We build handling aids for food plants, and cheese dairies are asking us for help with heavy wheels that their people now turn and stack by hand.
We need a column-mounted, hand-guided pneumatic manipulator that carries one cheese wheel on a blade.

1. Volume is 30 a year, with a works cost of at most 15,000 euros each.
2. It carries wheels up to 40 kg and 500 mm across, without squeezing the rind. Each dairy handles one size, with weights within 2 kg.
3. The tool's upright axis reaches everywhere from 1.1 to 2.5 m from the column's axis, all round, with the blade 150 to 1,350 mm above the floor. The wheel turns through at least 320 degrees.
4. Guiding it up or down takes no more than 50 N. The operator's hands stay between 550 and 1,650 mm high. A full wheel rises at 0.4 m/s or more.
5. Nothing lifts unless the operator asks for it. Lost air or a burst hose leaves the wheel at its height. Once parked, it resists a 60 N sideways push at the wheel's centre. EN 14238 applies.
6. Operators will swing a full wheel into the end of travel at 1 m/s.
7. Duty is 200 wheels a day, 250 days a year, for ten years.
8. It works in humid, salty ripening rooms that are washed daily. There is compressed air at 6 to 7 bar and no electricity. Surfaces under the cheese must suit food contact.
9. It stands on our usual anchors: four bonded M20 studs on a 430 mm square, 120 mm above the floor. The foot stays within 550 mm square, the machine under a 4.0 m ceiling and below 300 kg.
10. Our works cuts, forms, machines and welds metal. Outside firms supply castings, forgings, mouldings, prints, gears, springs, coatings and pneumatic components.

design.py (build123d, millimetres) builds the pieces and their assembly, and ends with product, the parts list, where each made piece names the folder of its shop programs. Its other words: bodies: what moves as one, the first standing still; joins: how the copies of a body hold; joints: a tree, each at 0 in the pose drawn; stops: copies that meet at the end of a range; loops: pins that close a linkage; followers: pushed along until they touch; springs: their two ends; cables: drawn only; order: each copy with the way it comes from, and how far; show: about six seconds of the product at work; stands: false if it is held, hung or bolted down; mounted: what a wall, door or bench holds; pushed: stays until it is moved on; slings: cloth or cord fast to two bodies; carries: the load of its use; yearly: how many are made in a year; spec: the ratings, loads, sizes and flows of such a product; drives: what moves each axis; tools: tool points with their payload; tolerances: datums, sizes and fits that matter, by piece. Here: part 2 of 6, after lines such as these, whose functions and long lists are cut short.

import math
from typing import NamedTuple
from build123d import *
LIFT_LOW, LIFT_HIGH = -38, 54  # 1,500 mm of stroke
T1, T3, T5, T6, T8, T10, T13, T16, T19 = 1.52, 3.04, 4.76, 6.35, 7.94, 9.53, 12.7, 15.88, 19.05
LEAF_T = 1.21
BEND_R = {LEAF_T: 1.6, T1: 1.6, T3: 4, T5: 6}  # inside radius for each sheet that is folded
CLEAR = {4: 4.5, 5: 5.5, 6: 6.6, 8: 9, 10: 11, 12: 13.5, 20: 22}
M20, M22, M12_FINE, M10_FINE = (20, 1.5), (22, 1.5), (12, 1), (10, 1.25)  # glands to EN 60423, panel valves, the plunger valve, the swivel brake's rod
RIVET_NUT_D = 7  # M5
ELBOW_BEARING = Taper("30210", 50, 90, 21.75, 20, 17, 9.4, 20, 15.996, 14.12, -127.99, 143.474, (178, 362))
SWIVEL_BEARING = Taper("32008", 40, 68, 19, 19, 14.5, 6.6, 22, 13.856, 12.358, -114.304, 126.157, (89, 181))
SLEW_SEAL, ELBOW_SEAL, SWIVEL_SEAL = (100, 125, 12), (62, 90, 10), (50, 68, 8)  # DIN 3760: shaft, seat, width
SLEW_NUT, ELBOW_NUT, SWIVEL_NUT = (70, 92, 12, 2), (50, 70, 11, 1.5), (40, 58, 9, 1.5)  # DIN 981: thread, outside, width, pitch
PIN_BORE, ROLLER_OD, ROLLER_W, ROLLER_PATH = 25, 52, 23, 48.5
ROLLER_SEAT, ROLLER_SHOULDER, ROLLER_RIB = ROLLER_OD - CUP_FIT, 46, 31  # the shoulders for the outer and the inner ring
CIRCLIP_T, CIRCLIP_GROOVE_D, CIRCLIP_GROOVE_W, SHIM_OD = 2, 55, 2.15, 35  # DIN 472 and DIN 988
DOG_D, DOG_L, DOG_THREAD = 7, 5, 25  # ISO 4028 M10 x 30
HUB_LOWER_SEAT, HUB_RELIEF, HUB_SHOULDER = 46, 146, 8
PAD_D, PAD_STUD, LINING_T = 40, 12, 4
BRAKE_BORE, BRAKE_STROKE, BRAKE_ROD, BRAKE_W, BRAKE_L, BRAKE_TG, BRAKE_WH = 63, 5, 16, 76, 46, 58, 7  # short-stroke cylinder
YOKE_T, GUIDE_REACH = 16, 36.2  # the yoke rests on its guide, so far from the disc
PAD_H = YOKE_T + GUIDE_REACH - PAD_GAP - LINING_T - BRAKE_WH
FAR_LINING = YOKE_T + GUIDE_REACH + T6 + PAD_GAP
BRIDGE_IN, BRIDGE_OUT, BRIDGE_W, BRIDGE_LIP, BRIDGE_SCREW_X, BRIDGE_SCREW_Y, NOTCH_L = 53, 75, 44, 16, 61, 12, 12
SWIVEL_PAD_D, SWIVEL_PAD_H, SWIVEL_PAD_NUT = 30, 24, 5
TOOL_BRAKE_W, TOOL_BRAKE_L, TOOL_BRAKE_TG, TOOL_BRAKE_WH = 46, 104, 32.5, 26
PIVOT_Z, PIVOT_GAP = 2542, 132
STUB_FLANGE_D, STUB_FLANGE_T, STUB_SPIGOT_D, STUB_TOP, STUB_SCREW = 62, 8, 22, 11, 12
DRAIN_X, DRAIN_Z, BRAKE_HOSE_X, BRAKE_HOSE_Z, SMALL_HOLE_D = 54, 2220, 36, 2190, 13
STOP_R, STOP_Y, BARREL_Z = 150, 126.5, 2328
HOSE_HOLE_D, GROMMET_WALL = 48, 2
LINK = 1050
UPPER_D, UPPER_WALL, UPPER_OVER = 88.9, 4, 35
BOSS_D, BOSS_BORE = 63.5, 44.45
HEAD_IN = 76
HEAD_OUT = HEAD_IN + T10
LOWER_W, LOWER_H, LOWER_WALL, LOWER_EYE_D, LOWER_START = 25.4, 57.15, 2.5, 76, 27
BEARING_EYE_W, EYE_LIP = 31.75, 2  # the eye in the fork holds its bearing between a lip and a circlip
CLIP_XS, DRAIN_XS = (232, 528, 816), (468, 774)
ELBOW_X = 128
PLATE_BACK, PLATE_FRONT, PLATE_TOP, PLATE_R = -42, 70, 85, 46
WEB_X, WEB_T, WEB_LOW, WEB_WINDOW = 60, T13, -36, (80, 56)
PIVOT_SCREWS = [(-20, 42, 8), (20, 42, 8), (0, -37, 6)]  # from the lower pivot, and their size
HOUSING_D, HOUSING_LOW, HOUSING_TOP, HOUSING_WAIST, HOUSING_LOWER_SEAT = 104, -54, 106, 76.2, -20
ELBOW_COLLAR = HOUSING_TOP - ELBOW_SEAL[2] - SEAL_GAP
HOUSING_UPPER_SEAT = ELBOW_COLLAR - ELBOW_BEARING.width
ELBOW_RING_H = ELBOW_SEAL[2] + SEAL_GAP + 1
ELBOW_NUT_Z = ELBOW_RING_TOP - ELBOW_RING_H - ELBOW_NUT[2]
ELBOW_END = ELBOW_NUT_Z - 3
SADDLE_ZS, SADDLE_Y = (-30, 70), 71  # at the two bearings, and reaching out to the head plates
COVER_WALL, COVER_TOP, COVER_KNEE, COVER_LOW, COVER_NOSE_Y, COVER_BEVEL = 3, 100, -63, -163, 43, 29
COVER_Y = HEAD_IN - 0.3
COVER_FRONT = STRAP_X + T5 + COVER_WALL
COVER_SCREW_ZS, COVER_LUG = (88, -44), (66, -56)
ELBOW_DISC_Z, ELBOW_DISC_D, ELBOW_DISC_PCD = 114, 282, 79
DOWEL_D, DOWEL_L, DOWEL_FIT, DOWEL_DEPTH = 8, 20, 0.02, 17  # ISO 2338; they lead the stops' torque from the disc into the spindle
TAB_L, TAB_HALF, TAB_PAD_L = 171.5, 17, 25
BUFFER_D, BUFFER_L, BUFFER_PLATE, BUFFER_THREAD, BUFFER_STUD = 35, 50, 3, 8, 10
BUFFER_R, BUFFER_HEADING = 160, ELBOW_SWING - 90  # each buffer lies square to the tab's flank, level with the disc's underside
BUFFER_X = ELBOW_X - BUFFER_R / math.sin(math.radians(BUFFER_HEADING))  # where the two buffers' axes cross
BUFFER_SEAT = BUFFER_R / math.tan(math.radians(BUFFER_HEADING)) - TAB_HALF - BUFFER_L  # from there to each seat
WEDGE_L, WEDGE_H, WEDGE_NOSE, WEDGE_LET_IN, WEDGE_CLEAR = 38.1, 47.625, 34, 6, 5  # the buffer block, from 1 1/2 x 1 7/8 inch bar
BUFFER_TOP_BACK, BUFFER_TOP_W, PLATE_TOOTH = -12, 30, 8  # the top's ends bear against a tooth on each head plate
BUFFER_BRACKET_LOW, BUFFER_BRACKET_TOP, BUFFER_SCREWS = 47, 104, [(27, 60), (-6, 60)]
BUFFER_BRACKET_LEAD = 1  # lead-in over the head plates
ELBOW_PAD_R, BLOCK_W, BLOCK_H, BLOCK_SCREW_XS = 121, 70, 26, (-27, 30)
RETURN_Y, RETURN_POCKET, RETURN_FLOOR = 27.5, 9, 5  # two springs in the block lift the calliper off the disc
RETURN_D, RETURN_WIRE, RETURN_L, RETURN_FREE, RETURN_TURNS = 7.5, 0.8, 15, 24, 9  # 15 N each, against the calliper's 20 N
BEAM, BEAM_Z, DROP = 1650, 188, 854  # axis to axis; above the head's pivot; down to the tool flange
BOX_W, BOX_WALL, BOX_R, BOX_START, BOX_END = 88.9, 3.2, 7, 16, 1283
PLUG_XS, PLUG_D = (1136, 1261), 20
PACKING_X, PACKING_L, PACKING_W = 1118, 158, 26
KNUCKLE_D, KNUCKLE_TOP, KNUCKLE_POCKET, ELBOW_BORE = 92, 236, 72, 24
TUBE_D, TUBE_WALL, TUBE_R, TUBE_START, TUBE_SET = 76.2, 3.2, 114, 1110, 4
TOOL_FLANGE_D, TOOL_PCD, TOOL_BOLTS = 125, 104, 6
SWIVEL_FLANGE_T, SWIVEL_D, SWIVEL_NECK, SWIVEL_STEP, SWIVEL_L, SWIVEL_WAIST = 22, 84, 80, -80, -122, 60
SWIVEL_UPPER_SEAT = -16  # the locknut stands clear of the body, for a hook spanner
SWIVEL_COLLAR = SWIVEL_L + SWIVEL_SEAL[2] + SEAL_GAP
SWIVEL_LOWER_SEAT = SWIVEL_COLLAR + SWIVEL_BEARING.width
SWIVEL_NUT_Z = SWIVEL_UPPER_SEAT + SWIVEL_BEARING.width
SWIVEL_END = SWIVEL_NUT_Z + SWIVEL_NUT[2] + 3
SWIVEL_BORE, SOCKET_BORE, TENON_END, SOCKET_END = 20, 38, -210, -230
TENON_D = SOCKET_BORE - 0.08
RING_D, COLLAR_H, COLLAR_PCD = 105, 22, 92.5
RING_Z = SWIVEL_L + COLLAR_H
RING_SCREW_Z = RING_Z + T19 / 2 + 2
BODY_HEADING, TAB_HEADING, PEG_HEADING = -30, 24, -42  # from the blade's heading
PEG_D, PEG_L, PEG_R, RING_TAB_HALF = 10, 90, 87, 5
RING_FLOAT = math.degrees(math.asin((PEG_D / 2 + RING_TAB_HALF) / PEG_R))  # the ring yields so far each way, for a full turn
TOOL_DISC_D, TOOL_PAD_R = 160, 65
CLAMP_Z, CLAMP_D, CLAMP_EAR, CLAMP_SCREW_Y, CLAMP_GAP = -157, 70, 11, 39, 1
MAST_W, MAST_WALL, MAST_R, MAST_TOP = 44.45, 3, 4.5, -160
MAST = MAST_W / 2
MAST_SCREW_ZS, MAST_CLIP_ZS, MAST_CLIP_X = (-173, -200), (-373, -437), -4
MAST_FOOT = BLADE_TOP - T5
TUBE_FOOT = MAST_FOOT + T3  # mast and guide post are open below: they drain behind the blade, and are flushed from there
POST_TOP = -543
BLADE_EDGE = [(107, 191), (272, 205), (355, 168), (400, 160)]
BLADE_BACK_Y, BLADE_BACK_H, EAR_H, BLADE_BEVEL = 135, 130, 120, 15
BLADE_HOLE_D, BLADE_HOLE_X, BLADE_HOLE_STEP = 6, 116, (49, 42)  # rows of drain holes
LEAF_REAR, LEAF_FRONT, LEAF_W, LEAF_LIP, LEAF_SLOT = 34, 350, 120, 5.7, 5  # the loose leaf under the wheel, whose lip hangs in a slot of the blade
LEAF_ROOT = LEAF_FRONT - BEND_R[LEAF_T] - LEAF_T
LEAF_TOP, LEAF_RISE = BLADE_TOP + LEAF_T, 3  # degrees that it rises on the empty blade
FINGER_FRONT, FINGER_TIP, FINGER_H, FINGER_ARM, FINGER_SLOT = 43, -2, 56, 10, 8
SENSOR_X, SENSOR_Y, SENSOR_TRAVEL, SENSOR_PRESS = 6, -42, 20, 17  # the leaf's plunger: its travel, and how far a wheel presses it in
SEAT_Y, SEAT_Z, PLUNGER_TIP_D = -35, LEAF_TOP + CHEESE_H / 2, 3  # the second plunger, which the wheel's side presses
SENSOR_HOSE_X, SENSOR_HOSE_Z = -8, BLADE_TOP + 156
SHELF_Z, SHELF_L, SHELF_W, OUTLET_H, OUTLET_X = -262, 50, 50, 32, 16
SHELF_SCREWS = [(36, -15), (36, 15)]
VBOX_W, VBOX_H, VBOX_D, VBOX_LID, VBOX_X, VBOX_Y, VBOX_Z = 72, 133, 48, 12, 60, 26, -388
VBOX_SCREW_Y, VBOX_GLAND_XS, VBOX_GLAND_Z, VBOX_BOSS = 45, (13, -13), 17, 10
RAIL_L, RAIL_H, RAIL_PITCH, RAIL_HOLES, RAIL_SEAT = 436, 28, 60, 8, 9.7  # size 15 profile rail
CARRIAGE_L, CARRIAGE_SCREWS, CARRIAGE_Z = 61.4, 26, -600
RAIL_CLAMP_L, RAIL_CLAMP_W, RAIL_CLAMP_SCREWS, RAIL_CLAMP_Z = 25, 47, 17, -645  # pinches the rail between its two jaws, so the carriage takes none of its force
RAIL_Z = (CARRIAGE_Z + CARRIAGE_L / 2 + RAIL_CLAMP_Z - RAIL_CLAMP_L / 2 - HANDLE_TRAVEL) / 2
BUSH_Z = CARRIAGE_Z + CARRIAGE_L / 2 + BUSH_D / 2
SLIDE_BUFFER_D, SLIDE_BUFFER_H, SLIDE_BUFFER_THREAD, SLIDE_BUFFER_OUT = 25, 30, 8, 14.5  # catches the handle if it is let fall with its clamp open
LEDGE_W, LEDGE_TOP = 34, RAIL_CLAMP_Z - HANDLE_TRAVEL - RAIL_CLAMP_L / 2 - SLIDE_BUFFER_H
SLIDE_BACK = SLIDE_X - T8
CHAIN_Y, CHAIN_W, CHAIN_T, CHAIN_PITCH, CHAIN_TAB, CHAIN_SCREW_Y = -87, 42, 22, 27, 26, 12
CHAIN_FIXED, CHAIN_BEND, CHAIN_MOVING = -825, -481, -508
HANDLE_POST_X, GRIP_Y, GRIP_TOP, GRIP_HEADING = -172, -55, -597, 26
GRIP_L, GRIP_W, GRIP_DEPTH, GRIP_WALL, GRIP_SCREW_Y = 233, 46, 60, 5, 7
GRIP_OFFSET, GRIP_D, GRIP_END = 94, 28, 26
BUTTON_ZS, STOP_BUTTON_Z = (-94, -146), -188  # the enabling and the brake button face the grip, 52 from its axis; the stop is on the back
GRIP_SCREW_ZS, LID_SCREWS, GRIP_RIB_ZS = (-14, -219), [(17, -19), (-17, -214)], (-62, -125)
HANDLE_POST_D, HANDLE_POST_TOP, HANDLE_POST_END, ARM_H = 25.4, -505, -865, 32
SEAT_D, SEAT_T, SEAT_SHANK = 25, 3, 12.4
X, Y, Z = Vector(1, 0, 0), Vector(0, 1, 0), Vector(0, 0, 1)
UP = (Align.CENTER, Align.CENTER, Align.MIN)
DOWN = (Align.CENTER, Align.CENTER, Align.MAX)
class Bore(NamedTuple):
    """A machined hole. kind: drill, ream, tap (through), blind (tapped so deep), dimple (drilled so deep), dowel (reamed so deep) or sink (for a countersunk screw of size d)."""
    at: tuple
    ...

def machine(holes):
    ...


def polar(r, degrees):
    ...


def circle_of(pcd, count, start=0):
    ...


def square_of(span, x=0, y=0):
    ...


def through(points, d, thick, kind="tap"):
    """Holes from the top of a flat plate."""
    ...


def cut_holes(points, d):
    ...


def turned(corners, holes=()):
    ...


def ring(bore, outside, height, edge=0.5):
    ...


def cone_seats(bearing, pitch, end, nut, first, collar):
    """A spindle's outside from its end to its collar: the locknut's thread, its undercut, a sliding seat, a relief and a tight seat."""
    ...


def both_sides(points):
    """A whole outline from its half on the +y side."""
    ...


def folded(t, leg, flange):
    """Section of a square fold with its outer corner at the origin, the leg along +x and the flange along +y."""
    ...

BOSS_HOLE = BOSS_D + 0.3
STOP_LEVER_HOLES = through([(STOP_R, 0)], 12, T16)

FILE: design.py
def make_stop_lever():  # its underside is cut back, and clears the lower link's clip and conduit with the top stop's washer squeezed
    root, tip, neck = BOSS_D / 2 + 10, 16, 90
    lean = math.degrees(math.acos((root - tip) / STOP_R))
    heel = math.degrees(math.acos(root / math.hypot(neck, tip)) + math.atan2(tip, neck))
    (ax, ay), (bx, by) = polar(root, lean), polar(tip, lean)
    with BuildPart() as lever:
        with BuildSketch() as outline:
            Circle(root)
            with Locations((STOP_R, 0)):
                Circle(tip)
            Polygon(polar(root, -heel), (neck, -tip), (STOP_R, -tip), (STOP_R + bx, by), (ax, ay), align=None)
            fillet(outline.vertices().sort_by_distance((neck, -tip))[0], 40)
            Circle(BOSS_HOLE / 2, mode=Mode.SUBTRACT)
        extrude(amount=T16)
        machine(STOP_LEVER_HOLES)
    return lever.part


LOWER_TUBE_HOLES = [Bore((x, 0, LOWER_H / 2), -Z, RIVET_NUT_D, LOWER_WALL) for x in CLIP_XS] + [Bore((x, LOWER_W / 2, 0), -Y, 7, LOWER_W) for x in DRAIN_XS]
LOWER_R, LOWER_COPE = 3.5, LOWER_EYE_D + 0.2


def make_lower_tube():
    with BuildPart() as tube:
        with BuildSketch(Plane.YZ.offset(LOWER_START)):
            RectangleRounded(LOWER_W, LOWER_H, LOWER_R)
            RectangleRounded(LOWER_W - 2 * LOWER_WALL, LOWER_H - 2 * LOWER_WALL, LOWER_R - LOWER_WALL, mode=Mode.SUBTRACT)
        extrude(amount=LINK - 2 * LOWER_START)
        with Locations(Plane.XZ, Plane.XZ * Pos(LINK, 0)):
            Cylinder(LOWER_COPE / 2, LOWER_W, mode=Mode.SUBTRACT)
        machine(LOWER_TUBE_HOLES)
    return tube.part


CIRCLIP_Z = EYE_LIP + ROLLER_W
BEARING_EYE = [
    (ROLLER_SHOULDER, 0, 0.5), (LOWER_EYE_D, 0, 1), (LOWER_EYE_D, BEARING_EYE_W, 1), (ROLLER_SEAT, BEARING_EYE_W, 1), (ROLLER_SEAT, EYE_LIP), (ROLLER_SHOULDER, EYE_LIP)]
CIRCLIP_GROOVE = [(ROLLER_SEAT, CIRCLIP_Z + CIRCLIP_GROOVE_W), (CIRCLIP_GROOVE_D, CIRCLIP_Z + CIRCLIP_GROOVE_W), (CIRCLIP_GROOVE_D, CIRCLIP_Z), (ROLLER_SEAT, CIRCLIP_Z)]
SHAFT_EYE = ring(PIN_BORE, LOWER_EYE_D, LOWER_W, 1)
SHAFT_EYE_HOLES = [Bore((0, -LOWER_EYE_D / 2, LOWER_W / 2), Y, 10, LOWER_EYE_D / 2 - 10, "tap")]


def make_bearing_eye():
    return turned(BEARING_EYE[:-2] + CIRCLIP_GROOVE + BEARING_EYE[-2:])


def make_shaft_eye():
    return turned(SHAFT_EYE, SHAFT_EYE_HOLES)


def make_link_doubler():
    half = LOWER_H / 2 - 5
    with BuildPart() as doubler:
        with BuildSketch():
            Polygon((-132, -half), (-30, -half), (-30, half), (-92, half), align=None)
            Circle(LOWER_EYE_D / 2 + 4, mode=Mode.SUBTRACT)
        extrude(amount=T3)
    return doubler.part


# ================================================================ head
def head_plate_holes(side):
    """The outer face is the underside of the near plate and the top of the far one."""
    sunk = [Bore((x, y - PIVOT_GAP, T10 * (side < 0)), side * Z, d, T10, "sink") for x, y, d in PIVOT_SCREWS]
    spare = through([(43, -39), (43, -99)], 5, T10, "drill")
    return through([(0, 0)], PIN_BORE, T10, "ream") + through(BUFFER_SCREWS, 8, T10) + through([COVER_LUG], CLEAR[6], T10, "drill") + spare + sunk


PIVOT_SPIGOT_D, PIVOT_SPIGOT_L, PIVOT_FLANGE_T = 58, 9.5, 16
PIVOT_HOLE_D = PIVOT_SPIGOT_D + 0.05  # bored in line through both plates, after welding


def head_plate(side, pivot_hole=PIVOT_HOLE_D):
    with BuildPart() as plate:
        with BuildSketch() as outline:
            Polygon((PLATE_BACK, -PIVOT_GAP - PLATE_R), (PLATE_R - 2, -PIVOT_GAP - PLATE_R), (PLATE_FRONT - 4, -72), (PLATE_FRONT, -44), (PLATE_FRONT, PLATE_TOP),
                    (BUFFER_TOP_BACK, PLATE_TOP), (BUFFER_TOP_BACK, PLATE_TOP + PLATE_TOOTH), (PLATE_BACK + 16, PLATE_TOP + PLATE_TOOTH),
                    (PLATE_BACK + 16, 48), (PLATE_BACK, 22), align=None)
            fillet(outline.vertices().group_by(Axis.Y)[0], 34)
            with Locations(COVER_LUG):
                Circle(17)
            cut_holes([(0, -PIVOT_GAP)], pivot_hole)
        extrude(amount=T10)
        machine(head_plate_holes(side))
    return plate.part


def make_near_head_plate():
    return head_plate(1)


def make_far_head_plate():
    return head_plate(-1)


PIVOT_HOUSING_HOLES = [Bore((x, y, 0), -Z, d, PIVOT_FLANGE_T, "tap") for x, y, d in PIVOT_SCREWS]
PIVOT_HOUSING_BORES = [Bore((0, 0, PIVOT_SPIGOT_L), -Z, d, depth) for d, depth in ((ROLLER_SEAT, ROLLER_W), (ROLLER_SHOULDER, PIVOT_SPIGOT_L + PIVOT_FLANGE_T))]


def pivot_housing_outline():
    half = [(11, -44), (34, -17), (34, 24), (29, 52)]
    with BuildSketch() as outline:
        Polygon(*half, *[(-x, y) for x, y in half[::-1]], align=None)
        fillet(outline.vertices(), 9)
    return outline.sketch


def make_pivot_housing():
    with BuildPart() as housing:
        extrude(pivot_housing_outline(), -PIVOT_FLANGE_T)
        Cylinder(PIVOT_SPIGOT_D / 2, PIVOT_SPIGOT_L, align=UP)
        machine(PIVOT_HOUSING_BORES + PIVOT_HOUSING_HOLES)
        chamfer(housing.edges().group_by(Axis.Z)[-1], 0.4)
    return housing.part


def make_head_web():
    with BuildPart() as web:
        with BuildSketch():
            with Locations((0, WEB_LOW)):
                Rectangle(2 * HEAD_IN, PLATE_TOP - WEB_LOW, align=(Align.CENTER, Align.MIN))
            with Locations((0, (sum(SADDLE_ZS) + T10) / 2)):  # between the saddles, which lead their load past it to the plates
                RectangleRounded(*WEB_WINDOW, 16, mode=Mode.SUBTRACT)
        extrude(amount=WEB_T)
    return web.part


def make_housing_saddle():
    with BuildPart() as saddle:
        with BuildSketch():
            Polygon(*both_sides([(WEB_X + WEB_T - ELBOW_X, SADDLE_Y), (-4, HOUSING_D / 2 + 10)]), align=None)
            Circle(HOUSING_D / 2 + 0.1, mode=Mode.SUBTRACT)
        extrude(amount=T10)
    return saddle.part


ELBOW_HOUSING = [
    (ELBOW_BEARING.seat, HOUSING_LOW, 1), (HOUSING_D, HOUSING_LOW, 1), (HOUSING_D, HOUSING_TOP, 1), (ELBOW_BEARING.seat, HOUSING_TOP, 1), (ELBOW_BEARING.seat, HOUSING_UPPER_SEAT),
    (HOUSING_WAIST, HOUSING_UPPER_SEAT, 0.5), (HOUSING_WAIST, HOUSING_LOWER_SEAT, 0.5), (ELBOW_BEARING.seat, HOUSING_LOWER_SEAT)]
HOUSING_HOLLOW = [
    (HOUSING_WAIST, HOUSING_UPPER_SEAT - HUB_SHOULDER), (ELBOW_BEARING.od, HOUSING_UPPER_SEAT - HUB_SHOULDER),
    (ELBOW_BEARING.od, HOUSING_LOWER_SEAT + HUB_SHOULDER), (HOUSING_WAIST, HOUSING_LOWER_SEAT + HUB_SHOULDER)]
ELBOW_SEAL_RING = ring(ELBOW_BEARING.bore + 0.1, ELBOW_SEAL[0], ELBOW_RING_H)
STRAP_HOLES = through([(0, z) for z in COVER_SCREW_ZS], 4, T5)


def make_elbow_housing():
    return turned(ELBOW_HOUSING[:-2] + HOUSING_HOLLOW + ELBOW_HOUSING[-2:])


def make_elbow_seal_ring():
    return turned(ELBOW_SEAL_RING)


def make_cover_strap():
    with BuildPart() as strap:
        with BuildSketch():
            with Locations((0, sum(COVER_SCREW_ZS) / 2)):
                RectangleRounded(20, COVER_SCREW_ZS[0] - COVER_SCREW_ZS[1] + 16, 3)
        extrude(amount=T5)
        machine(STRAP_HOLES)
    return strap.part


def cover_body(wall):
    """The cover's faceted outside; with wall, the room in it, open at the top and the back."""
    back, front = 38, COVER_FRONT - wall
    slope = (COVER_KNEE - COVER_LOW) / (COVER_FRONT - back)
    with BuildPart() as body:
        with BuildSketch(Plane.XY.offset(COVER_LOW)):
            Polygon(*both_sides([(back - wall, COVER_Y - wall), (COVER_FRONT - COVER_BEVEL - 0.45 * wall, COVER_Y - wall), (front, COVER_NOSE_Y - 0.38 * wall)]), align=None)
        extrude(amount=COVER_TOP - COVER_LOW + wall)
        floor = Plane((COVER_FRONT, 0, COVER_KNEE), z_dir=(-slope, 0, 1))
        split(bisect_by=floor.offset(wall), keep=Keep.TOP)
    return body.part


def make_elbow_cover():
    lug_x, lug_z = COVER_LUG
    with BuildPart() as cover:
        add(cover_body(0))
        add(cover_body(COVER_WALL), mode=Mode.SUBTRACT)
        with BuildSketch(Plane.XZ):  # clears the web and the pivot housings
            Polygon((0, COVER_TOP), (0, COVER_LOW), (42, COVER_LOW), (50, WEB_LOW - 2), (WEB_X + WEB_T + 0.5, WEB_LOW - 2), (WEB_X + WEB_T + 0.5, COVER_TOP), align=None)
        extrude(amount=HEAD_IN, both=True, mode=Mode.SUBTRACT)
        for side in (-1, 1):
            with Locations(Plane((lug_x, side * COVER_Y, lug_z), z_dir=-side * Y)):
                Cylinder(8, 10, align=UP)
                Cylinder(3.5, 10, align=UP, mode=Mode.SUBTRACT)  # M6 heat-set insert
        machine([Bore((COVER_FRONT, 0, z), -X, CLEAR[4], COVER_WALL) for z in COVER_SCREW_ZS])
    return cover.part


def make_buffer_bracket():
    back = PLATE_BACK + 16
    with BuildPart() as bracket:
        with BuildSketch():
            Polygon((back + 6, BUFFER_BRACKET_LOW), (41, BUFFER_BRACKET_LOW), (41, 68), (26, 96), (14, BUFFER_BRACKET_TOP), (back, BUFFER_BRACKET_TOP), (back, 72), align=None)
        extrude(amount=T10)
        chamfer(bracket.edges().filter_by(Axis.X).group_by(Axis.Y)[0], BUFFER_BRACKET_LEAD)
        machine(BUFFER_BRACKET_HOLES)
    return bracket.part


BUFFER_BRACKET_HOLES = through(BUFFER_SCREWS, CLEAR[8], T10, "drill")
WEDGE_SEATS = [Plane((0, 0, 0), z_dir=polar(1, side * BUFFER_HEADING)).offset(BUFFER_SEAT) for side in (1, -1)]
WEDGE_SLOPE = Plane((-BUFFER_X, 0, -ELBOW_DISC_Z)).rotated((0, -LIFT_LOW, 0)).offset(UPPER_D / 2 + WEDGE_CLEAR)
WEDGE_HOLES = [Bore(tuple(seat.origin), -seat.z_dir, BUFFER_THREAD, BUFFER_STUD + 2, "blind") for seat in WEDGE_SEATS]


def wedge_half(x):
    """Half the buffer block's width, so far ahead of the point where the buffers' axes cross."""
    along, across = polar(1, BUFFER_HEADING)
    return (BUFFER_SEAT - x * along) / across

def make_buffer_top():  # ties both brackets together, and leaves the buffers room to bulge and to be screwed out
    notch = [(BUFFER_X + x, wedge_half(x) + 0.2) for x in (WEDGE_NOSE, WEDGE_NOSE - WEDGE_LET_IN)]
    bay, front = [(-12, 33), (0, 70)], BUFFER_TOP_BACK + BUFFER_TOP_W
    with BuildPart() as top:
        with BuildSketch() as outline:
            Polygon(*both_sides([*notch, *bay, (BUFFER_TOP_BACK, HEAD_IN), (BUFFER_TOP_BACK, HEAD_OUT), (front, HEAD_OUT), (front + 12, 70)]), align=None)
            fillet([outline.vertices().sort_by_distance(corner)[0] for corner in both_sides(bay)], 6)
        extrude(amount=T16)
    return top.part


def make_buffer_block():  # a wedge with a buffer on each flank; its sloping underside clears the upper link when the arm is down
    with BuildPart() as block:
        with BuildSketch(Plane.XY.offset(PLATE_TOP - ELBOW_DISC_Z)):
            Polygon(*both_sides([(x, wedge_half(x)) for x in (WEDGE_NOSE - WEDGE_L, WEDGE_NOSE)]), align=None)
        extrude(amount=WEDGE_H)
        split(bisect_by=WEDGE_SLOPE, keep=Keep.TOP)
        machine(WEDGE_HOLES)
    return block.part


BRAKE_ARM_X, BRAKE_ARM_H = 46, 48
BRAKE_MOUNT_X = ELBOW_X - BLOCK_W / 2 - T13
BRAKE_MOUNT_HOLES = through([(-ELBOW_PAD_R - x, BLOCK_H / 2) for x in BLOCK_SCREW_XS], 6, T13)
BLOCK_SCREWS = [Bore((x, BLOCK_W / 2, BLOCK_H / 2), -Y, CLEAR[6], BLOCK_W) for x in BLOCK_SCREW_XS]
RETURNS = [(0, side * RETURN_Y) for side in (-1, 1)]
BLOCK_HOLES = [Bore((x, y, 0), Z, CLEAR[5], RETURN_FLOOR) for x, y in RETURNS]
BLOCK_BORE, BLOCK_CORNER = PAD_D + 0.1, 4


def make_brake_arm():
    with BuildPart() as arm:
        with BuildSketch():
            Polygon((BRAKE_ARM_X, BLOCK_H - BRAKE_ARM_H), (PLATE_FRONT, BLOCK_H - BRAKE_ARM_H), (BRAKE_MOUNT_X, 0), (BRAKE_MOUNT_X, BLOCK_H), (BRAKE_ARM_X, BLOCK_H), align=None)
        extrude(amount=T10)
    return arm.part


def make_brake_mount():
    with BuildPart() as mount:
        with BuildSketch():
            with Locations((-HEAD_OUT, 0)):
                Rectangle(ELBOW_PAD_R + BLOCK_SCREW_XS[1] + 10 - HEAD_OUT, BLOCK_H, align=(Align.MAX, Align.MIN))
        extrude(amount=T13)
        machine(BRAKE_MOUNT_HOLES)
    return mount.part


def block_outline():
    with BuildSketch() as outline:
        with Locations((-BLOCK_W / 2, 0)):
            RectangleRounded(BLOCK_W / 2 + BRIDGE_IN + NOTCH_L, BLOCK_W, BLOCK_CORNER, align=(Align.MIN, Align.CENTER))
    return outline.sketch


def block_notch():
    with BuildSketch() as notch:
        with Locations((BRIDGE_IN - 4, 0)):
            RectangleRounded(3 * NOTCH_L, BRIDGE_W + 0.2, 5, align=(Align.MIN, Align.CENTER))
    return notch.sketch


def make_brake_block():  # guides the elbow's calliper by its pad and its jaw
    with BuildPart() as block:
        extrude(block_outline(), BLOCK_H)
        extrude(block_notch(), BLOCK_H, mode=Mode.SUBTRACT)
        Cylinder(BLOCK_BORE / 2, BLOCK_H, align=UP, mode=Mode.SUBTRACT)
        with Locations(*[(x, y, RETURN_FLOOR) for x, y in RETURNS]):
            Cylinder(RETURN_POCKET / 2, BLOCK_H, align=UP, mode=Mode.SUBTRACT)
        machine(BLOCK_HOLES + BLOCK_SCREWS)
    return block.part


# ================================================================ callipers and pads
BRIDGE_SCREWS = [(BRIDGE_SCREW_X, side * BRIDGE_SCREW_Y) for side in (-1, 1)]
YOKE_HOLES = through(square_of(BRAKE_TG), 6, YOKE_T), through(RETURNS, 4, YOKE_T), through(BRIDGE_SCREWS, CLEAR[8], YOKE_T, "drill")
CALLIPER_JAW_HOLES = [Bore((x, y, YOKE_T), Z, 8, 22, "blind") for x, y in BRIDGE_SCREWS]
JAW_BACK, JAW_TIP = FAR_LINING + LINING_T + BRIDGE_LIP, -PAD_D / 2


def yoke_outline():
    with BuildSketch() as outline:
        Polygon(*both_sides([(-BRAKE_W / 2, BRAKE_W / 2), (BRAKE_W / 2 + 2, BRAKE_W / 2), (BRIDGE_OUT, BRIDGE_W / 2 + 2)]), align=None)
        fillet(outline.vertices(), BLOCK_CORNER)
    return outline.sketch


def make_calliper_yoke():
    with BuildPart() as yoke:
        extrude(yoke_outline(), YOKE_T)
        Cylinder(BLOCK_BORE / 2, YOKE_T, align=UP, mode=Mode.SUBTRACT)
        for holes in YOKE_HOLES:
            machine(holes)
    return yoke.part


def make_calliper_jaw():  # reaches round the disc's rim, and at the elbow round its stop tab
    lip = JAW_BACK - BRIDGE_LIP
    with BuildPart() as jaw:
        with BuildSketch(Plane.XZ):
            Polygon((BRIDGE_IN, YOKE_T), (BRIDGE_OUT, YOKE_T), (BRIDGE_OUT, JAW_BACK), (JAW_TIP, JAW_BACK), (JAW_TIP, lip), (BRIDGE_IN, lip), align=None)
        extrude(amount=BRIDGE_W / 2, both=True)
        machine(CALLIPER_JAW_HOLES)
    return jaw.part


PAD_HOLDER = [(0, -PAD_STUD), (10, -PAD_STUD, 1), (10, -4), (7.8, -2.2), (7.8, 0), (PAD_D, 0, 0.5), (PAD_D, PAD_H, 0.5), (0, PAD_H)]


def make_pad_holder():
    return turned(PAD_HOLDER)


SWIVEL_PAD_FOOT = SWIVEL_PAD_NUT + 1
SWIVEL_PAD_HOLDER = [(0, SWIVEL_PAD_FOOT), (18, SWIVEL_PAD_FOOT, 0.5), (18, SWIVEL_PAD_H - 5), (SWIVEL_PAD_D, SWIVEL_PAD_H - 5, 0.5), (SWIVEL_PAD_D, SWIVEL_PAD_H, 0.5), (0, SWIVEL_PAD_H)]
SWIVEL_PAD_HOLE = Bore((0, 0, SWIVEL_PAD_FOOT), Z, M10_FINE[0], SWIVEL_PAD_H - SWIVEL_PAD_FOOT, "tap", M10_FINE[1])


def make_swivel_pad_holder():  # screwed onto the rod until the pad has its gap, and locked by the rod's nut
    return turned(SWIVEL_PAD_HOLDER, [SWIVEL_PAD_HOLE])


def lining(holder_d):
    with BuildPart() as pad:
        Cylinder(holder_d / 2 - 1, LINING_T, align=UP)
    return pad.part


def make_brake_lining():
    return lining(PAD_D)


def make_swivel_lining():
    return lining(SWIVEL_PAD_D)


# ================================================================ beam and drop tube
ELBOW_DISC_SCREWS = circle_of(ELBOW_DISC_PCD, 6, 30)
ELBOW_DISC_DOWELS = circle_of(ELBOW_DISC_PCD, len(ELBOW_DISC_SCREWS))  # between the screws, reamed through disc and spindle together
KNUCKLE_Z = ELBOW_DISC_Z + T6
ELBOW_SPINDLE = [
    (ELBOW_BORE, ELBOW_END, 1), *cone_seats(ELBOW_BEARING, ELBOW_NUT[3], ELBOW_END, ELBOW_NUT_Z + ELBOW_NUT[2] + 1, HOUSING_LOWER_SEAT, ELBOW_COLLAR),
    (ELBOW_SEAL[0], ELBOW_COLLAR, 1), (ELBOW_SEAL[0], KNUCKLE_Z), (KNUCKLE_D, KNUCKLE_Z, 0.5),
    (KNUCKLE_D, KNUCKLE_TOP, 2), (KNUCKLE_POCKET, KNUCKLE_TOP, 1), (KNUCKLE_POCKET, KNUCKLE_Z + 26), (ELBOW_BORE, KNUCKLE_Z + 26, 2)]
ELBOW_SPINDLE_HOLES = [Bore((x, y, KNUCKLE_Z), Z, 6, 12, "blind") for x, y in ELBOW_DISC_SCREWS] + [Bore((KNUCKLE_D / 2, 0, BEAM_Z), -X, 25, KNUCKLE_D / 4)]
ELBOW_SPINDLE_HOLES += [Bore((x, y, KNUCKLE_Z), Z, DOWEL_D - DOWEL_FIT, DOWEL_DEPTH, "dowel") for x, y in ELBOW_DISC_DOWELS]
ELBOW_DISC_HOLES = [Bore((x, y, 0), Z, 6, T6, "sink") for x, y in ELBOW_DISC_SCREWS] + [Bore((x, y, 0), Z, DOWEL_D - DOWEL_FIT, T6, "ream") for x, y in ELBOW_DISC_DOWELS]


def make_elbow_spindle():
    return turned(ELBOW_SPINDLE, ELBOW_SPINDLE_HOLES)


def make_elbow_disc():
    with BuildPart() as disc:
        with BuildSketch():
            Circle(ELBOW_DISC_D / 2)
            RectangleRounded(TAB_L, 2 * TAB_HALF, 3, align=(Align.MIN, Align.CENTER))  # stop tab, under the beam
            Circle(ELBOW_SEAL[0] / 2 + 0.2, mode=Mode.SUBTRACT)
        extrude(amount=T6)
        machine(ELBOW_DISC_HOLES)
    return disc.part


def make_tab_pad():  # under the disc's tab, so that it meets the buffers with a broad face
    with BuildPart() as pad:
        with BuildSketch():
            RectangleRounded(TAB_PAD_L, 2 * TAB_HALF, 3, align=(Align.MAX, Align.CENTER))
        extrude(amount=T8)
    return pad.part


BOX_HOLES = [Bore((x, side * BOX_W / 2, 0), -side * Y, PLUG_D, BOX_WALL) for x in PLUG_XS for side in (-1, 1)]
BOX_COPE = KNUCKLE_D + 0.2


def make_box_beam():
    with BuildPart() as beam:
        with BuildSketch(Plane.YZ.offset(BOX_START)):
            RectangleRounded(BOX_W, BOX_W, BOX_R)
            RectangleRounded(BOX_W - 2 * BOX_WALL, BOX_W - 2 * BOX_WALL, BOX_R - BOX_WALL, mode=Mode.SUBTRACT)
        extrude(amount=BOX_END - BOX_START)
        Cylinder(BOX_COPE / 2, BOX_W, mode=Mode.SUBTRACT)
        machine(BOX_HOLES)
    return beam.part


def make_packing_strip():  # four fill the gap between drop tube and beam: two bear above and below, two take the plug welds
    with BuildPart() as strip:
        with BuildSketch():
            RectangleRounded(PACKING_L, PACKING_W, 3, align=(Align.MIN, Align.CENTER))
        extrude(amount=T3)
    return strip.part


NOSE_L, NOSE_BLANK_D = 28, 124
BEAM_NOSE = [(TUBE_D + 0.3, 0), (NOSE_BLANK_D, 0), (NOSE_BLANK_D, 4), (TUBE_D + 5, NOSE_L), (TUBE_D + 0.3, NOSE_L)]


def make_beam_nose():
    with BuildPart() as nose:
        add(turned(BEAM_NOSE))
        with BuildSketch():
            RectangleRounded(BOX_W, BOX_W, BOX_R)
        extrude(amount=NOSE_L, mode=Mode.INTERSECT)
    return nose.part


def make_drop_tube():
    with BuildPart() as tube:
        with BuildLine(Plane.XZ) as path:
            FilletPolyline((TUBE_START, 0), (BEAM, 0), (BEAM, TUBE_SET - DROP), radius=TUBE_R)
        with BuildSketch(Plane.YZ.offset(TUBE_START)):
            Circle(TUBE_D / 2)
            Circle(TUBE_D / 2 - TUBE_WALL, mode=Mode.SUBTRACT)
        sweep(path=path.line)
    return tube.part


TOOL_FLANGE_SCREWS = circle_of(TOOL_PCD, TOOL_BOLTS)
TOOL_FLANGE_HOLES = through(TOOL_FLANGE_SCREWS, CLEAR[8], T10, "drill")


def make_tool_flange():
    with BuildPart() as flange:
        with BuildSketch():
            Circle(TOOL_FLANGE_D / 2)
            Circle(TUBE_D / 2 + 0.15, mode=Mode.SUBTRACT)
        extrude(amount=T10)
        machine(TOOL_FLANGE_HOLES)
    return flange.part


# ================================================================ swivel
SWIVEL_BODY = [
    (SWIVEL_BEARING.seat, SWIVEL_L, 1), (SWIVEL_NECK, SWIVEL_L, 1), (SWIVEL_NECK, SWIVEL_STEP), (SWIVEL_D, SWIVEL_STEP), (SWIVEL_D, -SWIVEL_FLANGE_T), (TOOL_FLANGE_D, -SWIVEL_FLANGE_T, 1),
    (TOOL_FLANGE_D, 0, 1), (TUBE_D, 0), (TUBE_D, TUBE_SET - 1, 0.5), (SWIVEL_BEARING.seat, TUBE_SET - 1, 1), (SWIVEL_BEARING.seat, SWIVEL_UPPER_SEAT), (SWIVEL_WAIST, SWIVEL_UPPER_SEAT, 0.5),
    (SWIVEL_WAIST, SWIVEL_LOWER_SEAT, 0.5), (SWIVEL_BEARING.seat, SWIVEL_LOWER_SEAT)]
SWIVEL_BODY_HOLES = [Bore((x, y, 0), -Z, CLEAR[8], SWIVEL_FLANGE_T) for x, y in TOOL_FLANGE_SCREWS] + [Bore((SWIVEL_NECK / 2, 0, RING_SCREW_Z), -X, 6, 12, "tap")]
SWIVEL_SPINDLE = [
    (SWIVEL_BORE, TENON_END, 1), (TENON_D, TENON_END, 1), (TENON_D, MAST_TOP), (SWIVEL_SEAL[0], MAST_TOP, 1), (SWIVEL_SEAL[0], SWIVEL_COLLAR, 1),
    *cone_seats(SWIVEL_BEARING, SWIVEL_NUT[3], SWIVEL_END, SWIVEL_NUT_Z, SWIVEL_UPPER_SEAT - 2, SWIVEL_COLLAR)[::-1], (SWIVEL_BORE, SWIVEL_END, 1)]
SWIVEL_SPINDLE_HOLES = [Bore((side * TENON_D / 2, 0, z), -side * X, 8, 11, "tap") for z in MAST_SCREW_ZS for side in (-1, 1)]
COLLAR_SCREWS, COLLAR_SET_HEADINGS = circle_of(COLLAR_PCD, 4, 10), (-35, 145)
DISC_COLLAR = ring(SWIVEL_NECK + 0.06, RING_D, COLLAR_H)
DISC_COLLAR_HOLES = [Bore((x, y, 0), Z, 5, 10, "blind") for x, y in COLLAR_SCREWS] + [
    Bore((*polar(RING_D / 2, a), COLLAR_H / 2), Vector(polar(-1, a)), 8, 14, "tap") for a in COLLAR_SET_HEADINGS]
SWIVEL_DISC_HOLES = [Bore((x, y, 0), Z, 5, T5, "sink") for x, y in COLLAR_SCREWS]


def make_swivel_body():
    return turned(SWIVEL_BODY, SWIVEL_BODY_HOLES)


def make_swivel_spindle():
    return turned(SWIVEL_SPINDLE, SWIVEL_SPINDLE_HOLES)


def make_disc_collar():
    return turned(DISC_COLLAR, DISC_COLLAR_HOLES)


def make_swivel_disc():
    with BuildPart() as disc:
        with BuildSketch():
            Circle(TOOL_DISC_D / 2)
            Circle(SWIVEL_SEAL[0] / 2 + 3, mode=Mode.SUBTRACT)
        extrude(amount=T5)
        machine(SWIVEL_DISC_HOLES)
    return disc.part


RING_SLOT_W = 10.4  # takes the head of an M6 cap screw
RING_SLOT_L = 2 * ((SWIVEL_NECK / 2 + 6) * math.sin(math.radians(RING_FLOAT)) + 5 * math.cos(math.radians(RING_FLOAT))) + 0.2


def stop_ring_blank():
    with BuildPart() as blank:
        with BuildSketch():
            Circle(RING_D / 2)
            RectangleRounded(PEG_R + 6, 2 * RING_TAB_HALF, 2, rotation=TAB_HEADING - BODY_HEADING, align=(Align.MIN, Align.CENTER))
            Circle(SWIVEL_NECK / 2 + 0.2, mode=Mode.SUBTRACT)
        extrude(amount=T19)
    return blank.part


def make_stop_ring():
    with BuildPart() as stop:
        add(stop_ring_blank())
        with BuildSketch(Plane.YZ):
            with Locations((0, RING_SCREW_Z - RING_Z)):
                SlotOverall(RING_SLOT_L, RING_SLOT_W)
        extrude(amount=RING_D / 2, mode=Mode.SUBTRACT)
    return stop.part


def clamp_holes(d, kind):
    return [Bore((CLAMP_EAR, side * CLAMP_SCREW_Y, T13 / 2), -X, d, CLAMP_EAR - CLAMP_GAP, kind) for side in (-1, 1)]


PEG_CLAMP_HOLES = clamp_holes(CLEAR[6], "drill") + through([(PEG_R, 0)], PEG_D, T13, "ream")
BACK_CLAMP_HOLES = clamp_holes(6, "tap")


def clamp_half(arm, holes):
    with BuildPart() as half:
        with BuildSketch():
            Circle(CLAMP_D / 2)
            Rectangle(2 * CLAMP_EAR, 2 * (CLAMP_SCREW_Y + 8))
            if arm:
                with Locations((arm / 2, 0)):
                    SlotCenterToCenter(arm, 22)
            Circle(SWIVEL_SEAL[0] / 2, mode=Mode.SUBTRACT)
            with Locations((CLAMP_GAP, 0)):
                Rectangle(CLAMP_D, 2 * CLAMP_D, align=(Align.MAX, Align.CENTER), mode=Mode.SUBTRACT)
        extrude(amount=T13)
        machine(holes)
    return half.part


def make_peg_clamp():
    return clamp_half(PEG_R, PEG_CLAMP_HOLES)


def make_back_clamp():
    return clamp_half(0, BACK_CLAMP_HOLES)


# ================================================================ mast, blade and handle
MAST_HOSE_Z = SHELF_Z + OUTLET_H / 2
SOCKET_HOLES = [Bore((side * MAST, 0, z), -side * X, CLEAR[8], 2 * MAST_WALL) for z in MAST_SCREW_ZS for side in (-1, 1)]
MAST_HOLES = [
    Bore((MAST, 0, MAST_HOSE_Z), -X, 22, MAST_WALL), Bore((SENSOR_HOSE_X, -MAST, SENSOR_HOSE_Z), Y, SMALL_HOLE_D, MAST_WALL),
    *(Bore((MAST_CLIP_X, -MAST, z), Y, RIVET_NUT_D, MAST_WALL) for z in MAST_CLIP_ZS)]
RAIL_SCREW_ZS = [RAIL_Z + RAIL_PITCH * (k - (RAIL_HOLES - 1) / 2) for k in range(RAIL_HOLES)]
POST_SCREWS = [(z, 4) for z in RAIL_SCREW_ZS] + [(BUSH_Z, 6)]
POST_HOLES = [Bore((-MAST, 0, z), X, CLEAR[d], MAST_WALL) for z, d in POST_SCREWS]
BACKING_HOLES = [Bore((0, z, T6), -Z, d, T6, "tap") for z, d in POST_SCREWS]


def mast_tube(top, holes):
    with BuildPart() as tube:
        with BuildSketch(Plane.XY.offset(TUBE_FOOT)):
            RectangleRounded(MAST_W, MAST_W, MAST_R)
            RectangleRounded(MAST_W - 2 * MAST_WALL, MAST_W - 2 * MAST_WALL, MAST_R - MAST_WALL, mode=Mode.SUBTRACT)
        extrude(amount=top - TUBE_FOOT)
        machine(holes)
    return tube.part


def make_mast():
    return mast_tube(SOCKET_END, MAST_HOLES)


def make_mast_socket():  # bored to the swivel's tenon once its brake plate is welded on; the butt weld to the mast lies 20 below the fit
    with BuildPart() as socket:
        with BuildSketch(Plane.XY.offset(SOCKET_END)):
            RectangleRounded(MAST_W, MAST_W, MAST_R)
            Circle(SOCKET_BORE / 2, mode=Mode.SUBTRACT)
        extrude(amount=MAST_TOP - SOCKET_END)
        machine(SOCKET_HOLES)
    return socket.part


def make_guide_post():
    return mast_tube(POST_TOP, POST_HOLES)


def make_backing_strip():  # lies inside the guide post and takes the rail's screws
    with BuildPart() as strip:
        with BuildSketch():
            with Locations((0, POST_TOP - 1)):
                Rectangle(18, POST_TOP - RAIL_SCREW_ZS[0] + 10, align=(Align.CENTER, Align.MAX))
        extrude(amount=T6)
        machine(BACKING_HOLES)
    return strip.part


LEDGE_HOLES = through([(SLIDE_BUFFER_OUT, 0)], CLEAR[6], T10, "drill")


def make_buffer_ledge():  # welded to the guide post under the rail's end
    with BuildPart() as ledge:
        with BuildSketch() as outline:
            Rectangle(SLIDE_BUFFER_OUT + SLIDE_BUFFER_D / 2, LEDGE_W, align=(Align.MIN, Align.CENTER))
            fillet(outline.vertices().group_by(Axis.X)[-1], 8)
        extrude(amount=T10)
        machine(LEDGE_HOLES)
    return ledge.part


def make_post_cap():
    with BuildPart() as cap:
        with BuildSketch():
            RectangleRounded(MAST_W - 3, MAST_W - 3, 3)
        extrude(amount=T3)
    return cap.part


def make_brake_plate():
    with BuildPart() as plate:
        with BuildSketch() as outline:
            Polygon(*both_sides([(MAST - TOOL_PAD_R, MAST - MAST_R), (-TOOL_BRAKE_W / 2, TOOL_BRAKE_W / 2 + 3), (TOOL_BRAKE_W / 2 + 3, TOOL_BRAKE_W / 2 + 3)]), align=None)
            fillet(outline.vertices().group_by(Axis.X)[-1], 6)
            Circle(15.2, mode=Mode.SUBTRACT)  # the cylinder's centring collar, ISO 15552
            cut_holes(square_of(TOOL_BRAKE_TG), CLEAR[6])
        extrude(amount=T6)
    return plate.part


SHELF_HOLES = through(SHELF_SCREWS, 5, T5)


def make_outlet_shelf():
    with BuildPart() as shelf:
        with BuildSketch() as outline:
            Rectangle(SHELF_L, SHELF_W, align=(Align.MIN, Align.CENTER))
            fillet(outline.vertices().group_by(Axis.X)[-1], 5)
        extrude(amount=T5)
        machine(SHELF_HOLES)
    return shelf.part


def make_outlet_lid():
    with BuildPart() as lid:
        with BuildSketch():
            RectangleRounded(SHELF_L + 8, SHELF_W + 4, 4, align=(Align.MIN, Align.CENTER))
            cut_holes(SHELF_SCREWS, CLEAR[5])
        extrude(amount=T3)
    return lid.part


def make_shelf_gusset():
    with BuildPart() as gusset:
        with BuildSketch():
            Polygon((0, 0), (0, -40), (4, -40), (SHELF_L - 4, -4), (SHELF_L - 4, 0), align=None)
        extrude(amount=T3)
    return gusset.part


def make_box_bracket():
    """A strip on the mast's front, and a T on its side that is folded out of it behind the valve box."""
    fold, bar = BEND_R[T3] + T3 + 4, VBOX_X - MAST
    with BuildPart() as bracket:
        extrude(folded(T3, bar, fold + 1), 13, both=True)
        with BuildSketch(Plane.YZ):
            with Locations((fold, -7)):
                Rectangle(VBOX_Y + MAST - MAST_R - fold, 119, align=(Align.MIN, Align.CENTER))
        extrude(amount=T3)
        with BuildSketch(Plane.XZ):
            with Locations((bar, 0)):
                RectangleRounded(16, 2 * VBOX_SCREW_Y + 16, 4)
            cut_holes([(bar, -VBOX_SCREW_Y), (bar, VBOX_SCREW_Y)], CLEAR[4])
        extrude(amount=-T3)
    return bracket.part


CHAIN_SCREW_YS = (CHAIN_Y - CHAIN_SCREW_Y, CHAIN_Y + CHAIN_SCREW_Y)
CHAIN_BRACKET_HOLES = through([(y, 0) for y in CHAIN_SCREW_YS], 5, T5)


def make_chain_bracket():
    with BuildPart() as bracket:
        with BuildSketch():
            with Locations((CHAIN_Y - CHAIN_W / 2 - 2, 0)):
                RectangleRounded(MAST - MAST_R - CHAIN_Y + CHAIN_W / 2 - 6, CHAIN_TAB, 2, align=(Align.MIN, Align.CENTER))
        extrude(amount=T5)
        machine(CHAIN_BRACKET_HOLES)
    return bracket.part


BLADE_FOLD = MAST + BEND_R[T5] + T5
BLADE_HEEL = (BLADE_FOLD + 6, BLADE_BACK_Y)
SLOT_LOW = T5 + LEAF_T + FINGER_H - FINGER_ARM - 2
SLOT_HIGH = T5 + (LEAF_T + FINGER_H + (LEAF_ROOT - MAST) * math.sin(math.radians(LEAF_RISE))) / math.cos(math.radians(LEAF_RISE))
BLADE_DRAINS = [(BLADE_HOLE_X + i * BLADE_HOLE_STEP[0], side * j * BLADE_HOLE_STEP[1]) for side in (-1, 1) for j, count in ((2, 6), (3, 6), (4, 5)) for i in range(count)]
BLADE_HOLES = [Bore((MAST, SEAT_Y, SEAT_Z - MAST_FOOT), X, M12_FINE[0], T5, "tap", M12_FINE[1])]


def blade_blank():
    with BuildPart() as blade:
        with BuildSketch():
            Polygon(*both_sides([(BLADE_FOLD, BLADE_BACK_Y), BLADE_HEEL, *BLADE_EDGE]), align=None)
            cut_holes(BLADE_DRAINS, BLADE_HOLE_D)
            with Locations((LEAF_ROOT, 0)):
                Rectangle(LEAF_SLOT, LEAF_W + 0.6, align=(Align.MIN, Align.CENTER), mode=Mode.SUBTRACT)
        extrude(amount=T5)
        extrude(Plane.XZ * Pos(MAST, 0) * folded(T5, BLADE_FOLD - MAST + 2, 26), BLADE_BACK_Y, both=True)
        with BuildSketch(Plane.YZ.offset(MAST)):  # the raised back
            Polygon((-BLADE_BACK_Y, 26), (BLADE_BACK_Y, 26), (MAST + MAST_W, BLADE_BACK_H), (-MAST - MAST_W, BLADE_BACK_H), align=None)
            with Locations((SENSOR_Y, SLOT_LOW)):  # passes the leaf's finger, and ends its rise
                Rectangle(FINGER_SLOT, SLOT_HIGH - SLOT_LOW, align=(Align.CENTER, Align.MIN), mode=Mode.SUBTRACT)
        extrude(amount=T5)
    return blade.part


BLADE_LAND = 1


def make_blade():
    tip = BLADE_EDGE[-1][0]
    with BuildPart() as blade:
        add(blade_blank())
        with BuildSketch(Plane.XZ):  # the leading edge is thinned to slip under a wheel
            Polygon((tip, BLADE_LAND), (tip, T5), (tip - (T5 - BLADE_LAND) / math.tan(math.radians(BLADE_BEVEL)), T5), align=None)
        extrude(amount=2 * BLADE_BACK_Y, both=True, mode=Mode.SUBTRACT)
        machine(BLADE_HOLES)
    return blade.part


def make_sensing_leaf():
    """A wheel lays it flat; the plunger's spring lifts its rear when the wheel has gone. It rocks on its front lip, whose round back meets the wheel.
    Nothing fastens it: for washing, the lip is lifted out of its slot and the leaf is drawn forward."""
    with BuildPart() as leaf:
        extrude(Plane.XZ * folded(LEAF_T, LEAF_FRONT - LEAF_REAR, LEAF_LIP), LEAF_W / 2, both=True)
        fillet(leaf.edges().filter_by(Axis.Z).group_by(Axis.X)[-1], 6)
    return leaf.part


def make_sensing_finger():  # seal-welded to the leaf, it reaches through the blade's back and lies on the plunger
    under = FINGER_H - FINGER_ARM
    with BuildPart() as finger:
        with BuildSketch():
            Polygon((LEAF_REAR, 0), (FINGER_FRONT, 0), (FINGER_FRONT - 8, FINGER_H), (FINGER_TIP, FINGER_H), (FINGER_TIP, under), (LEAF_REAR - 5, under), align=None)
        extrude(amount=T5)
    return finger.part


SENSOR_BRACKET_HOLES = [Bore((0, 0, T5), -Z, M12_FINE[0], T5, "tap", M12_FINE[1])]


def make_sensor_bracket():
    with BuildPart() as bracket:
        with BuildSketch() as outline:
            with Locations((MAST - SENSOR_X, 0)):
                Rectangle(MAST - SENSOR_X + 13, 26, align=(Align.MAX, Align.CENTER))
            fillet(outline.vertices().group_by(Axis.X)[0], 6)
        extrude(amount=T5)
        machine(SENSOR_BRACKET_HOLES)
    return bracket.part


EAR_L = math.dist(BLADE_HEEL, BLADE_EDGE[0]) - 4


def make_blade_ear():
    with BuildPart() as ear:
        with BuildSketch() as outline:
            Polygon((0, 0), (EAR_L, 0), (EAR_L, EAR_H), (EAR_L - 14, EAR_H), (0, 14), align=None)
            fillet(outline.vertices().group_by(Axis.Y)[-1], 5)
        extrude(amount=T5)
    return ear.part


CARRIAGE_HOLES = square_of(CARRIAGE_SCREWS, MAST_W, CARRIAGE_Z) + square_of(RAIL_CLAMP_SCREWS, MAST_W, RAIL_CLAMP_Z)
CHAIN_MOVING_SCREWS = [(y, CHAIN_MOVING - CHAIN_TAB / 2) for y in CHAIN_SCREW_YS]
SLIDE_PLATE_HOLES = through(CHAIN_MOVING_SCREWS, 5, T8) + through(CARRIAGE_HOLES, CLEAR[4], T8, "drill")


def make_slide_plate():
    left, right, low, tab = CHAIN_Y - CHAIN_W / 2, MAST_W + 22, CARRIAGE_Z - 28, RAIL_CLAMP_Z - 20
    with BuildPart() as plate:
        with BuildSketch() as outline:
            Polygon((left, CHAIN_MOVING), (left, CHAIN_MOVING - 60), (left + 40, low), (8, low), (MAST_W - 20, tab), (right, tab),
                    (right, CARRIAGE_Z + 28), (GRIP_Y + 24, CHAIN_MOVING), align=None)
            fillet(outline.vertices(), 4)
        extrude(amount=T8)
        machine(SLIDE_PLATE_HOLES)
    return plate.part

ARM_L = SLIDE_BACK - HANDLE_POST_X - HANDLE_POST_D / 2


def make_handle_arm():
    with BuildPart() as arm:
        with BuildSketch():
            Polygon((0, 0), (0, -2 * ARM_H), (ARM_L, -ARM_H), (ARM_L, 0), align=None)
        extrude(amount=T10)
    return arm.part


HANDLE_POST_WALL = 2.5
HANDLE_POST_HOLES = [Bore((-HANDLE_POST_D / 2, 0, GRIP_TOP + z), X, SEAT_SHANK + 0.1, HANDLE_POST_D) for z in GRIP_SCREW_ZS]


def make_handle_post():
    with BuildPart() as post:
        with BuildSketch(Plane.XY.offset(HANDLE_POST_END)):
            Circle(HANDLE_POST_D / 2)
            Circle(HANDLE_POST_D / 2 - HANDLE_POST_WALL, mode=Mode.SUBTRACT)
        extrude(amount=HANDLE_POST_TOP - HANDLE_POST_END)
        machine(HANDLE_POST_HOLES)
    return post.part


HANDLE_SEAT = [(CLEAR[6], 0), (SEAT_SHANK, 0, 0.5), (SEAT_SHANK, HANDLE_POST_D), (SEAT_D, HANDLE_POST_D), (SEAT_D, HANDLE_POST_D + SEAT_T, 0.5), (CLEAR[6], HANDLE_POST_D + SEAT_T)]


def make_handle_seat():  # a solid way for the screw through the post, and a flat face for the handle
    return turned(HANDLE_SEAT)


def make_handle_cap():
    with BuildPart() as cap:
        Cylinder(HANDLE_POST_D / 2 + 0.8, T3, align=UP)
    return cap.part


LID_T, BRIDGE_T = 4, 10
HANDLE_INLET, HANDLE_CONDUIT_D = (0, -16), 11
HANDLE_INLET_D = HANDLE_CONDUIT_D + 2 * GROMMET_WALL
BUTTON_HOLE = 22.5  # 22 mm push buttons, IEC 60947-5-1


def make_control_handle():
    half, front = GRIP_W / 2, -GRIP_DEPTH / 2
    with BuildPart() as handle:
        with BuildSketch():
            RectangleRounded(GRIP_W, GRIP_DEPTH, 4)
        extrude(amount=-GRIP_L)
        with Locations(*[(half, 0, z + dz) for z in GRIP_RIB_ZS for dz in (-5, 5)]):
            Box(5, GRIP_DEPTH - 8, 4)
        for top in (0, BRIDGE_T - GRIP_L):
            with BuildSketch(Plane.XY.offset(top)):
                SlotCenterPoint((0, -GRIP_OFFSET / 2), (0, -GRIP_OFFSET), GRIP_D + 4)
            extrude(amount=-BRIDGE_T)
        with Locations((0, -GRIP_OFFSET, 0)):
            Cylinder(GRIP_D / 2, GRIP_L, align=DOWN)
            with Locations(*[(0, 0, z + dz) for z in GRIP_RIB_ZS for dz in (-6, 6)]):
                Cylinder(GRIP_D / 2 + 2.5, 5)
            Cylinder(GRIP_D / 2 - 6, GRIP_L, align=DOWN, mode=Mode.SUBTRACT)
        with Locations((0, -GRIP_WALL, -GRIP_L / 2)):  # the room for valves and tubes, open toward the lid
            Box(GRIP_W - 2 * GRIP_WALL, GRIP_DEPTH, GRIP_L - 2 * GRIP_END, mode=Mode.SUBTRACT)
        machine([Bore((-half, GRIP_SCREW_Y, z), X, 7, 14) for z in GRIP_SCREW_ZS])  # M6 heat-set inserts
        machine([Bore((x, front, z), Y, 5, 9) for x, z in LID_SCREWS])  # M4 heat-set inserts
        machine([Bore((0, -front, STOP_BUTTON_Z), -Y, BUTTON_HOLE, GRIP_WALL), Bore((*HANDLE_INLET, 0), -Z, HANDLE_INLET_D, GRIP_END)])
    return handle.part


def make_handle_lid():  # carries the two buttons, which are fitted and piped before it goes on
    with BuildPart() as lid:
        with BuildSketch():
            with Locations((0, -GRIP_L / 2)):
                RectangleRounded(GRIP_W - 4, GRIP_L - 2 * BRIDGE_T - 4, 4)
            cut_holes(LID_SCREWS, CLEAR[4])
            cut_holes([(0, z) for z in BUTTON_ZS], BUTTON_HOLE)
        extrude(amount=LID_T)
    return lid.part


# ================================================================ standard parts
HEX = {5: 8, 6: 10, 8: 13, 10: 16, 12: 18, 20: 30}
KEY = {4: 3, 5: 4, 6: 5, 8: 6, 10: 8, 12: 10}
CAP_HEAD = {4: 7, 5: 8.5, 6: 10, 8: 13, 10: 16, 12: 18}
BUTTON_HEAD = {4: (7.6, 2.2), 5: (9.5, 2.75)}
BOLT_HEAD = {8: 5.3, 10: 6.4, 12: 7.5}
NUT = {8: 6.8, 10: 8.4, 12: 10.8, 20: 18}
THIN_NUT = {12: 6, 20: 10}
WASHER = {6: (6.4, 12, 1.6), 10: (10.5, 20, 2), 20: (21, 37, 3)}
LARGE_WASHER = {10: (10.5, 30, 2.5), 12: (13, 37, 3)}


def shank(d, length):
    return [(0, -length), (d, -length, 0.6), (d, 0)]


def socket_screw(corners, key, top, depth):
    with BuildPart() as screw:
        add(turned(corners))
        with BuildSketch(Plane.XY.offset(top)):
            RegularPolygon(key / 2, 6, major_radius=False)
        extrude(amount=-depth, mode=Mode.SUBTRACT)
    return screw.part


def make_cap_screw(d, length):
    return socket_screw([*shank(d, length), (CAP_HEAD[d], 0), (CAP_HEAD[d], d, 0.1 * d), (0, d)], KEY[d], d, 0.55 * d)


def make_button_screw(d, length):
    head, high = BUTTON_HEAD[d]
    return socket_screw([*shank(d, length), (head, 0), (head, 0.15 * high), (0.9 * head, 0.4 * high), (0.5 * head, high), (0, high)], 0.6 * d, high, 0.55 * high)


STUB_SCREW_L = 25


def make_flange_screw():  # its stiff flange spans the hole for the stub pin
    return socket_screw([*shank(STUB_SCREW, STUB_SCREW_L), (24, 0), (24, 2.5), (CAP_HEAD[STUB_SCREW], 4), (CAP_HEAD[STUB_SCREW], STUB_SCREW, 1.2), (0, STUB_SCREW)], KEY[STUB_SCREW], STUB_SCREW, 6)


def make_countersunk_screw(d, length):
    return socket_screw([*shank(d, length)[:2], (d, -0.62 * d), (2.24 * d, 0), (0, 0)], d * 0.62, 0, 0.44 * d)


def make_set_screw(d, length):
    return socket_screw([*shank(d, length), (0, 0)], d / 2, 0, 0.45 * d)


def make_dog_screw():
    return socket_screw([(0, -DOG_THREAD - DOG_L), (DOG_D, -DOG_THREAD - DOG_L, 0.4), (DOG_D, -DOG_THREAD), (10, -DOG_THREAD, 1), (10, 0), (0, 0)], 5, 0, 4.5)


RETURN_SHOULDER, RETURN_THREAD = RETURN_FLOOR + RETURN_L, 8


def make_shoulder_screw():
    return socket_screw([*shank(4, RETURN_THREAD), (5, 0), (5, RETURN_SHOULDER), (8, RETURN_SHOULDER), (8, RETURN_SHOULDER + 3.5, 0.4), (0, RETURN_SHOULDER + 3.5)], 2.5, RETURN_SHOULDER + 3.5, 2)


def hex_head(flats, height, bore=0):
    corner = flats / math.cos(math.radians(30))
    with BuildPart() as head:
        add(turned([(bore, 0), (flats, 0), (corner, 0.06 * flats), (corner, height - 0.06 * flats), (flats, height), (bore, height)]))
        with BuildSketch():
            RegularPolygon(flats / 2 - 0.005, 6, major_radius=False)
        extrude(amount=height, mode=Mode.INTERSECT)
    return head.part


def make_hex_bolt(d, length):
    with BuildPart() as bolt:
        add(hex_head(HEX[d], BOLT_HEAD[d]))
        add(turned([*shank(d, length), (0, 0)]))
    return bolt.part


def make_threaded_rod(d, length):
    return turned([*shank(d, length), (0, 0)])


def make_nut(d):
    return hex_head(HEX[d], NUT[d], d)


def make_thin_nut(d):
    return hex_head(HEX[d], THIN_NUT[d], d)


FLANGE_NUT_H, WELD_NUT_H, RIVET_NUT_L = 12, 6.5, 11


def make_weld_nut():
    return hex_head(14, WELD_NUT_H, 8)


def make_rivet_nut():
    return turned([(5, -RIVET_NUT_L), (RIVET_NUT_D, -RIVET_NUT_L, 0.4), (RIVET_NUT_D, 0), (5, 0)])
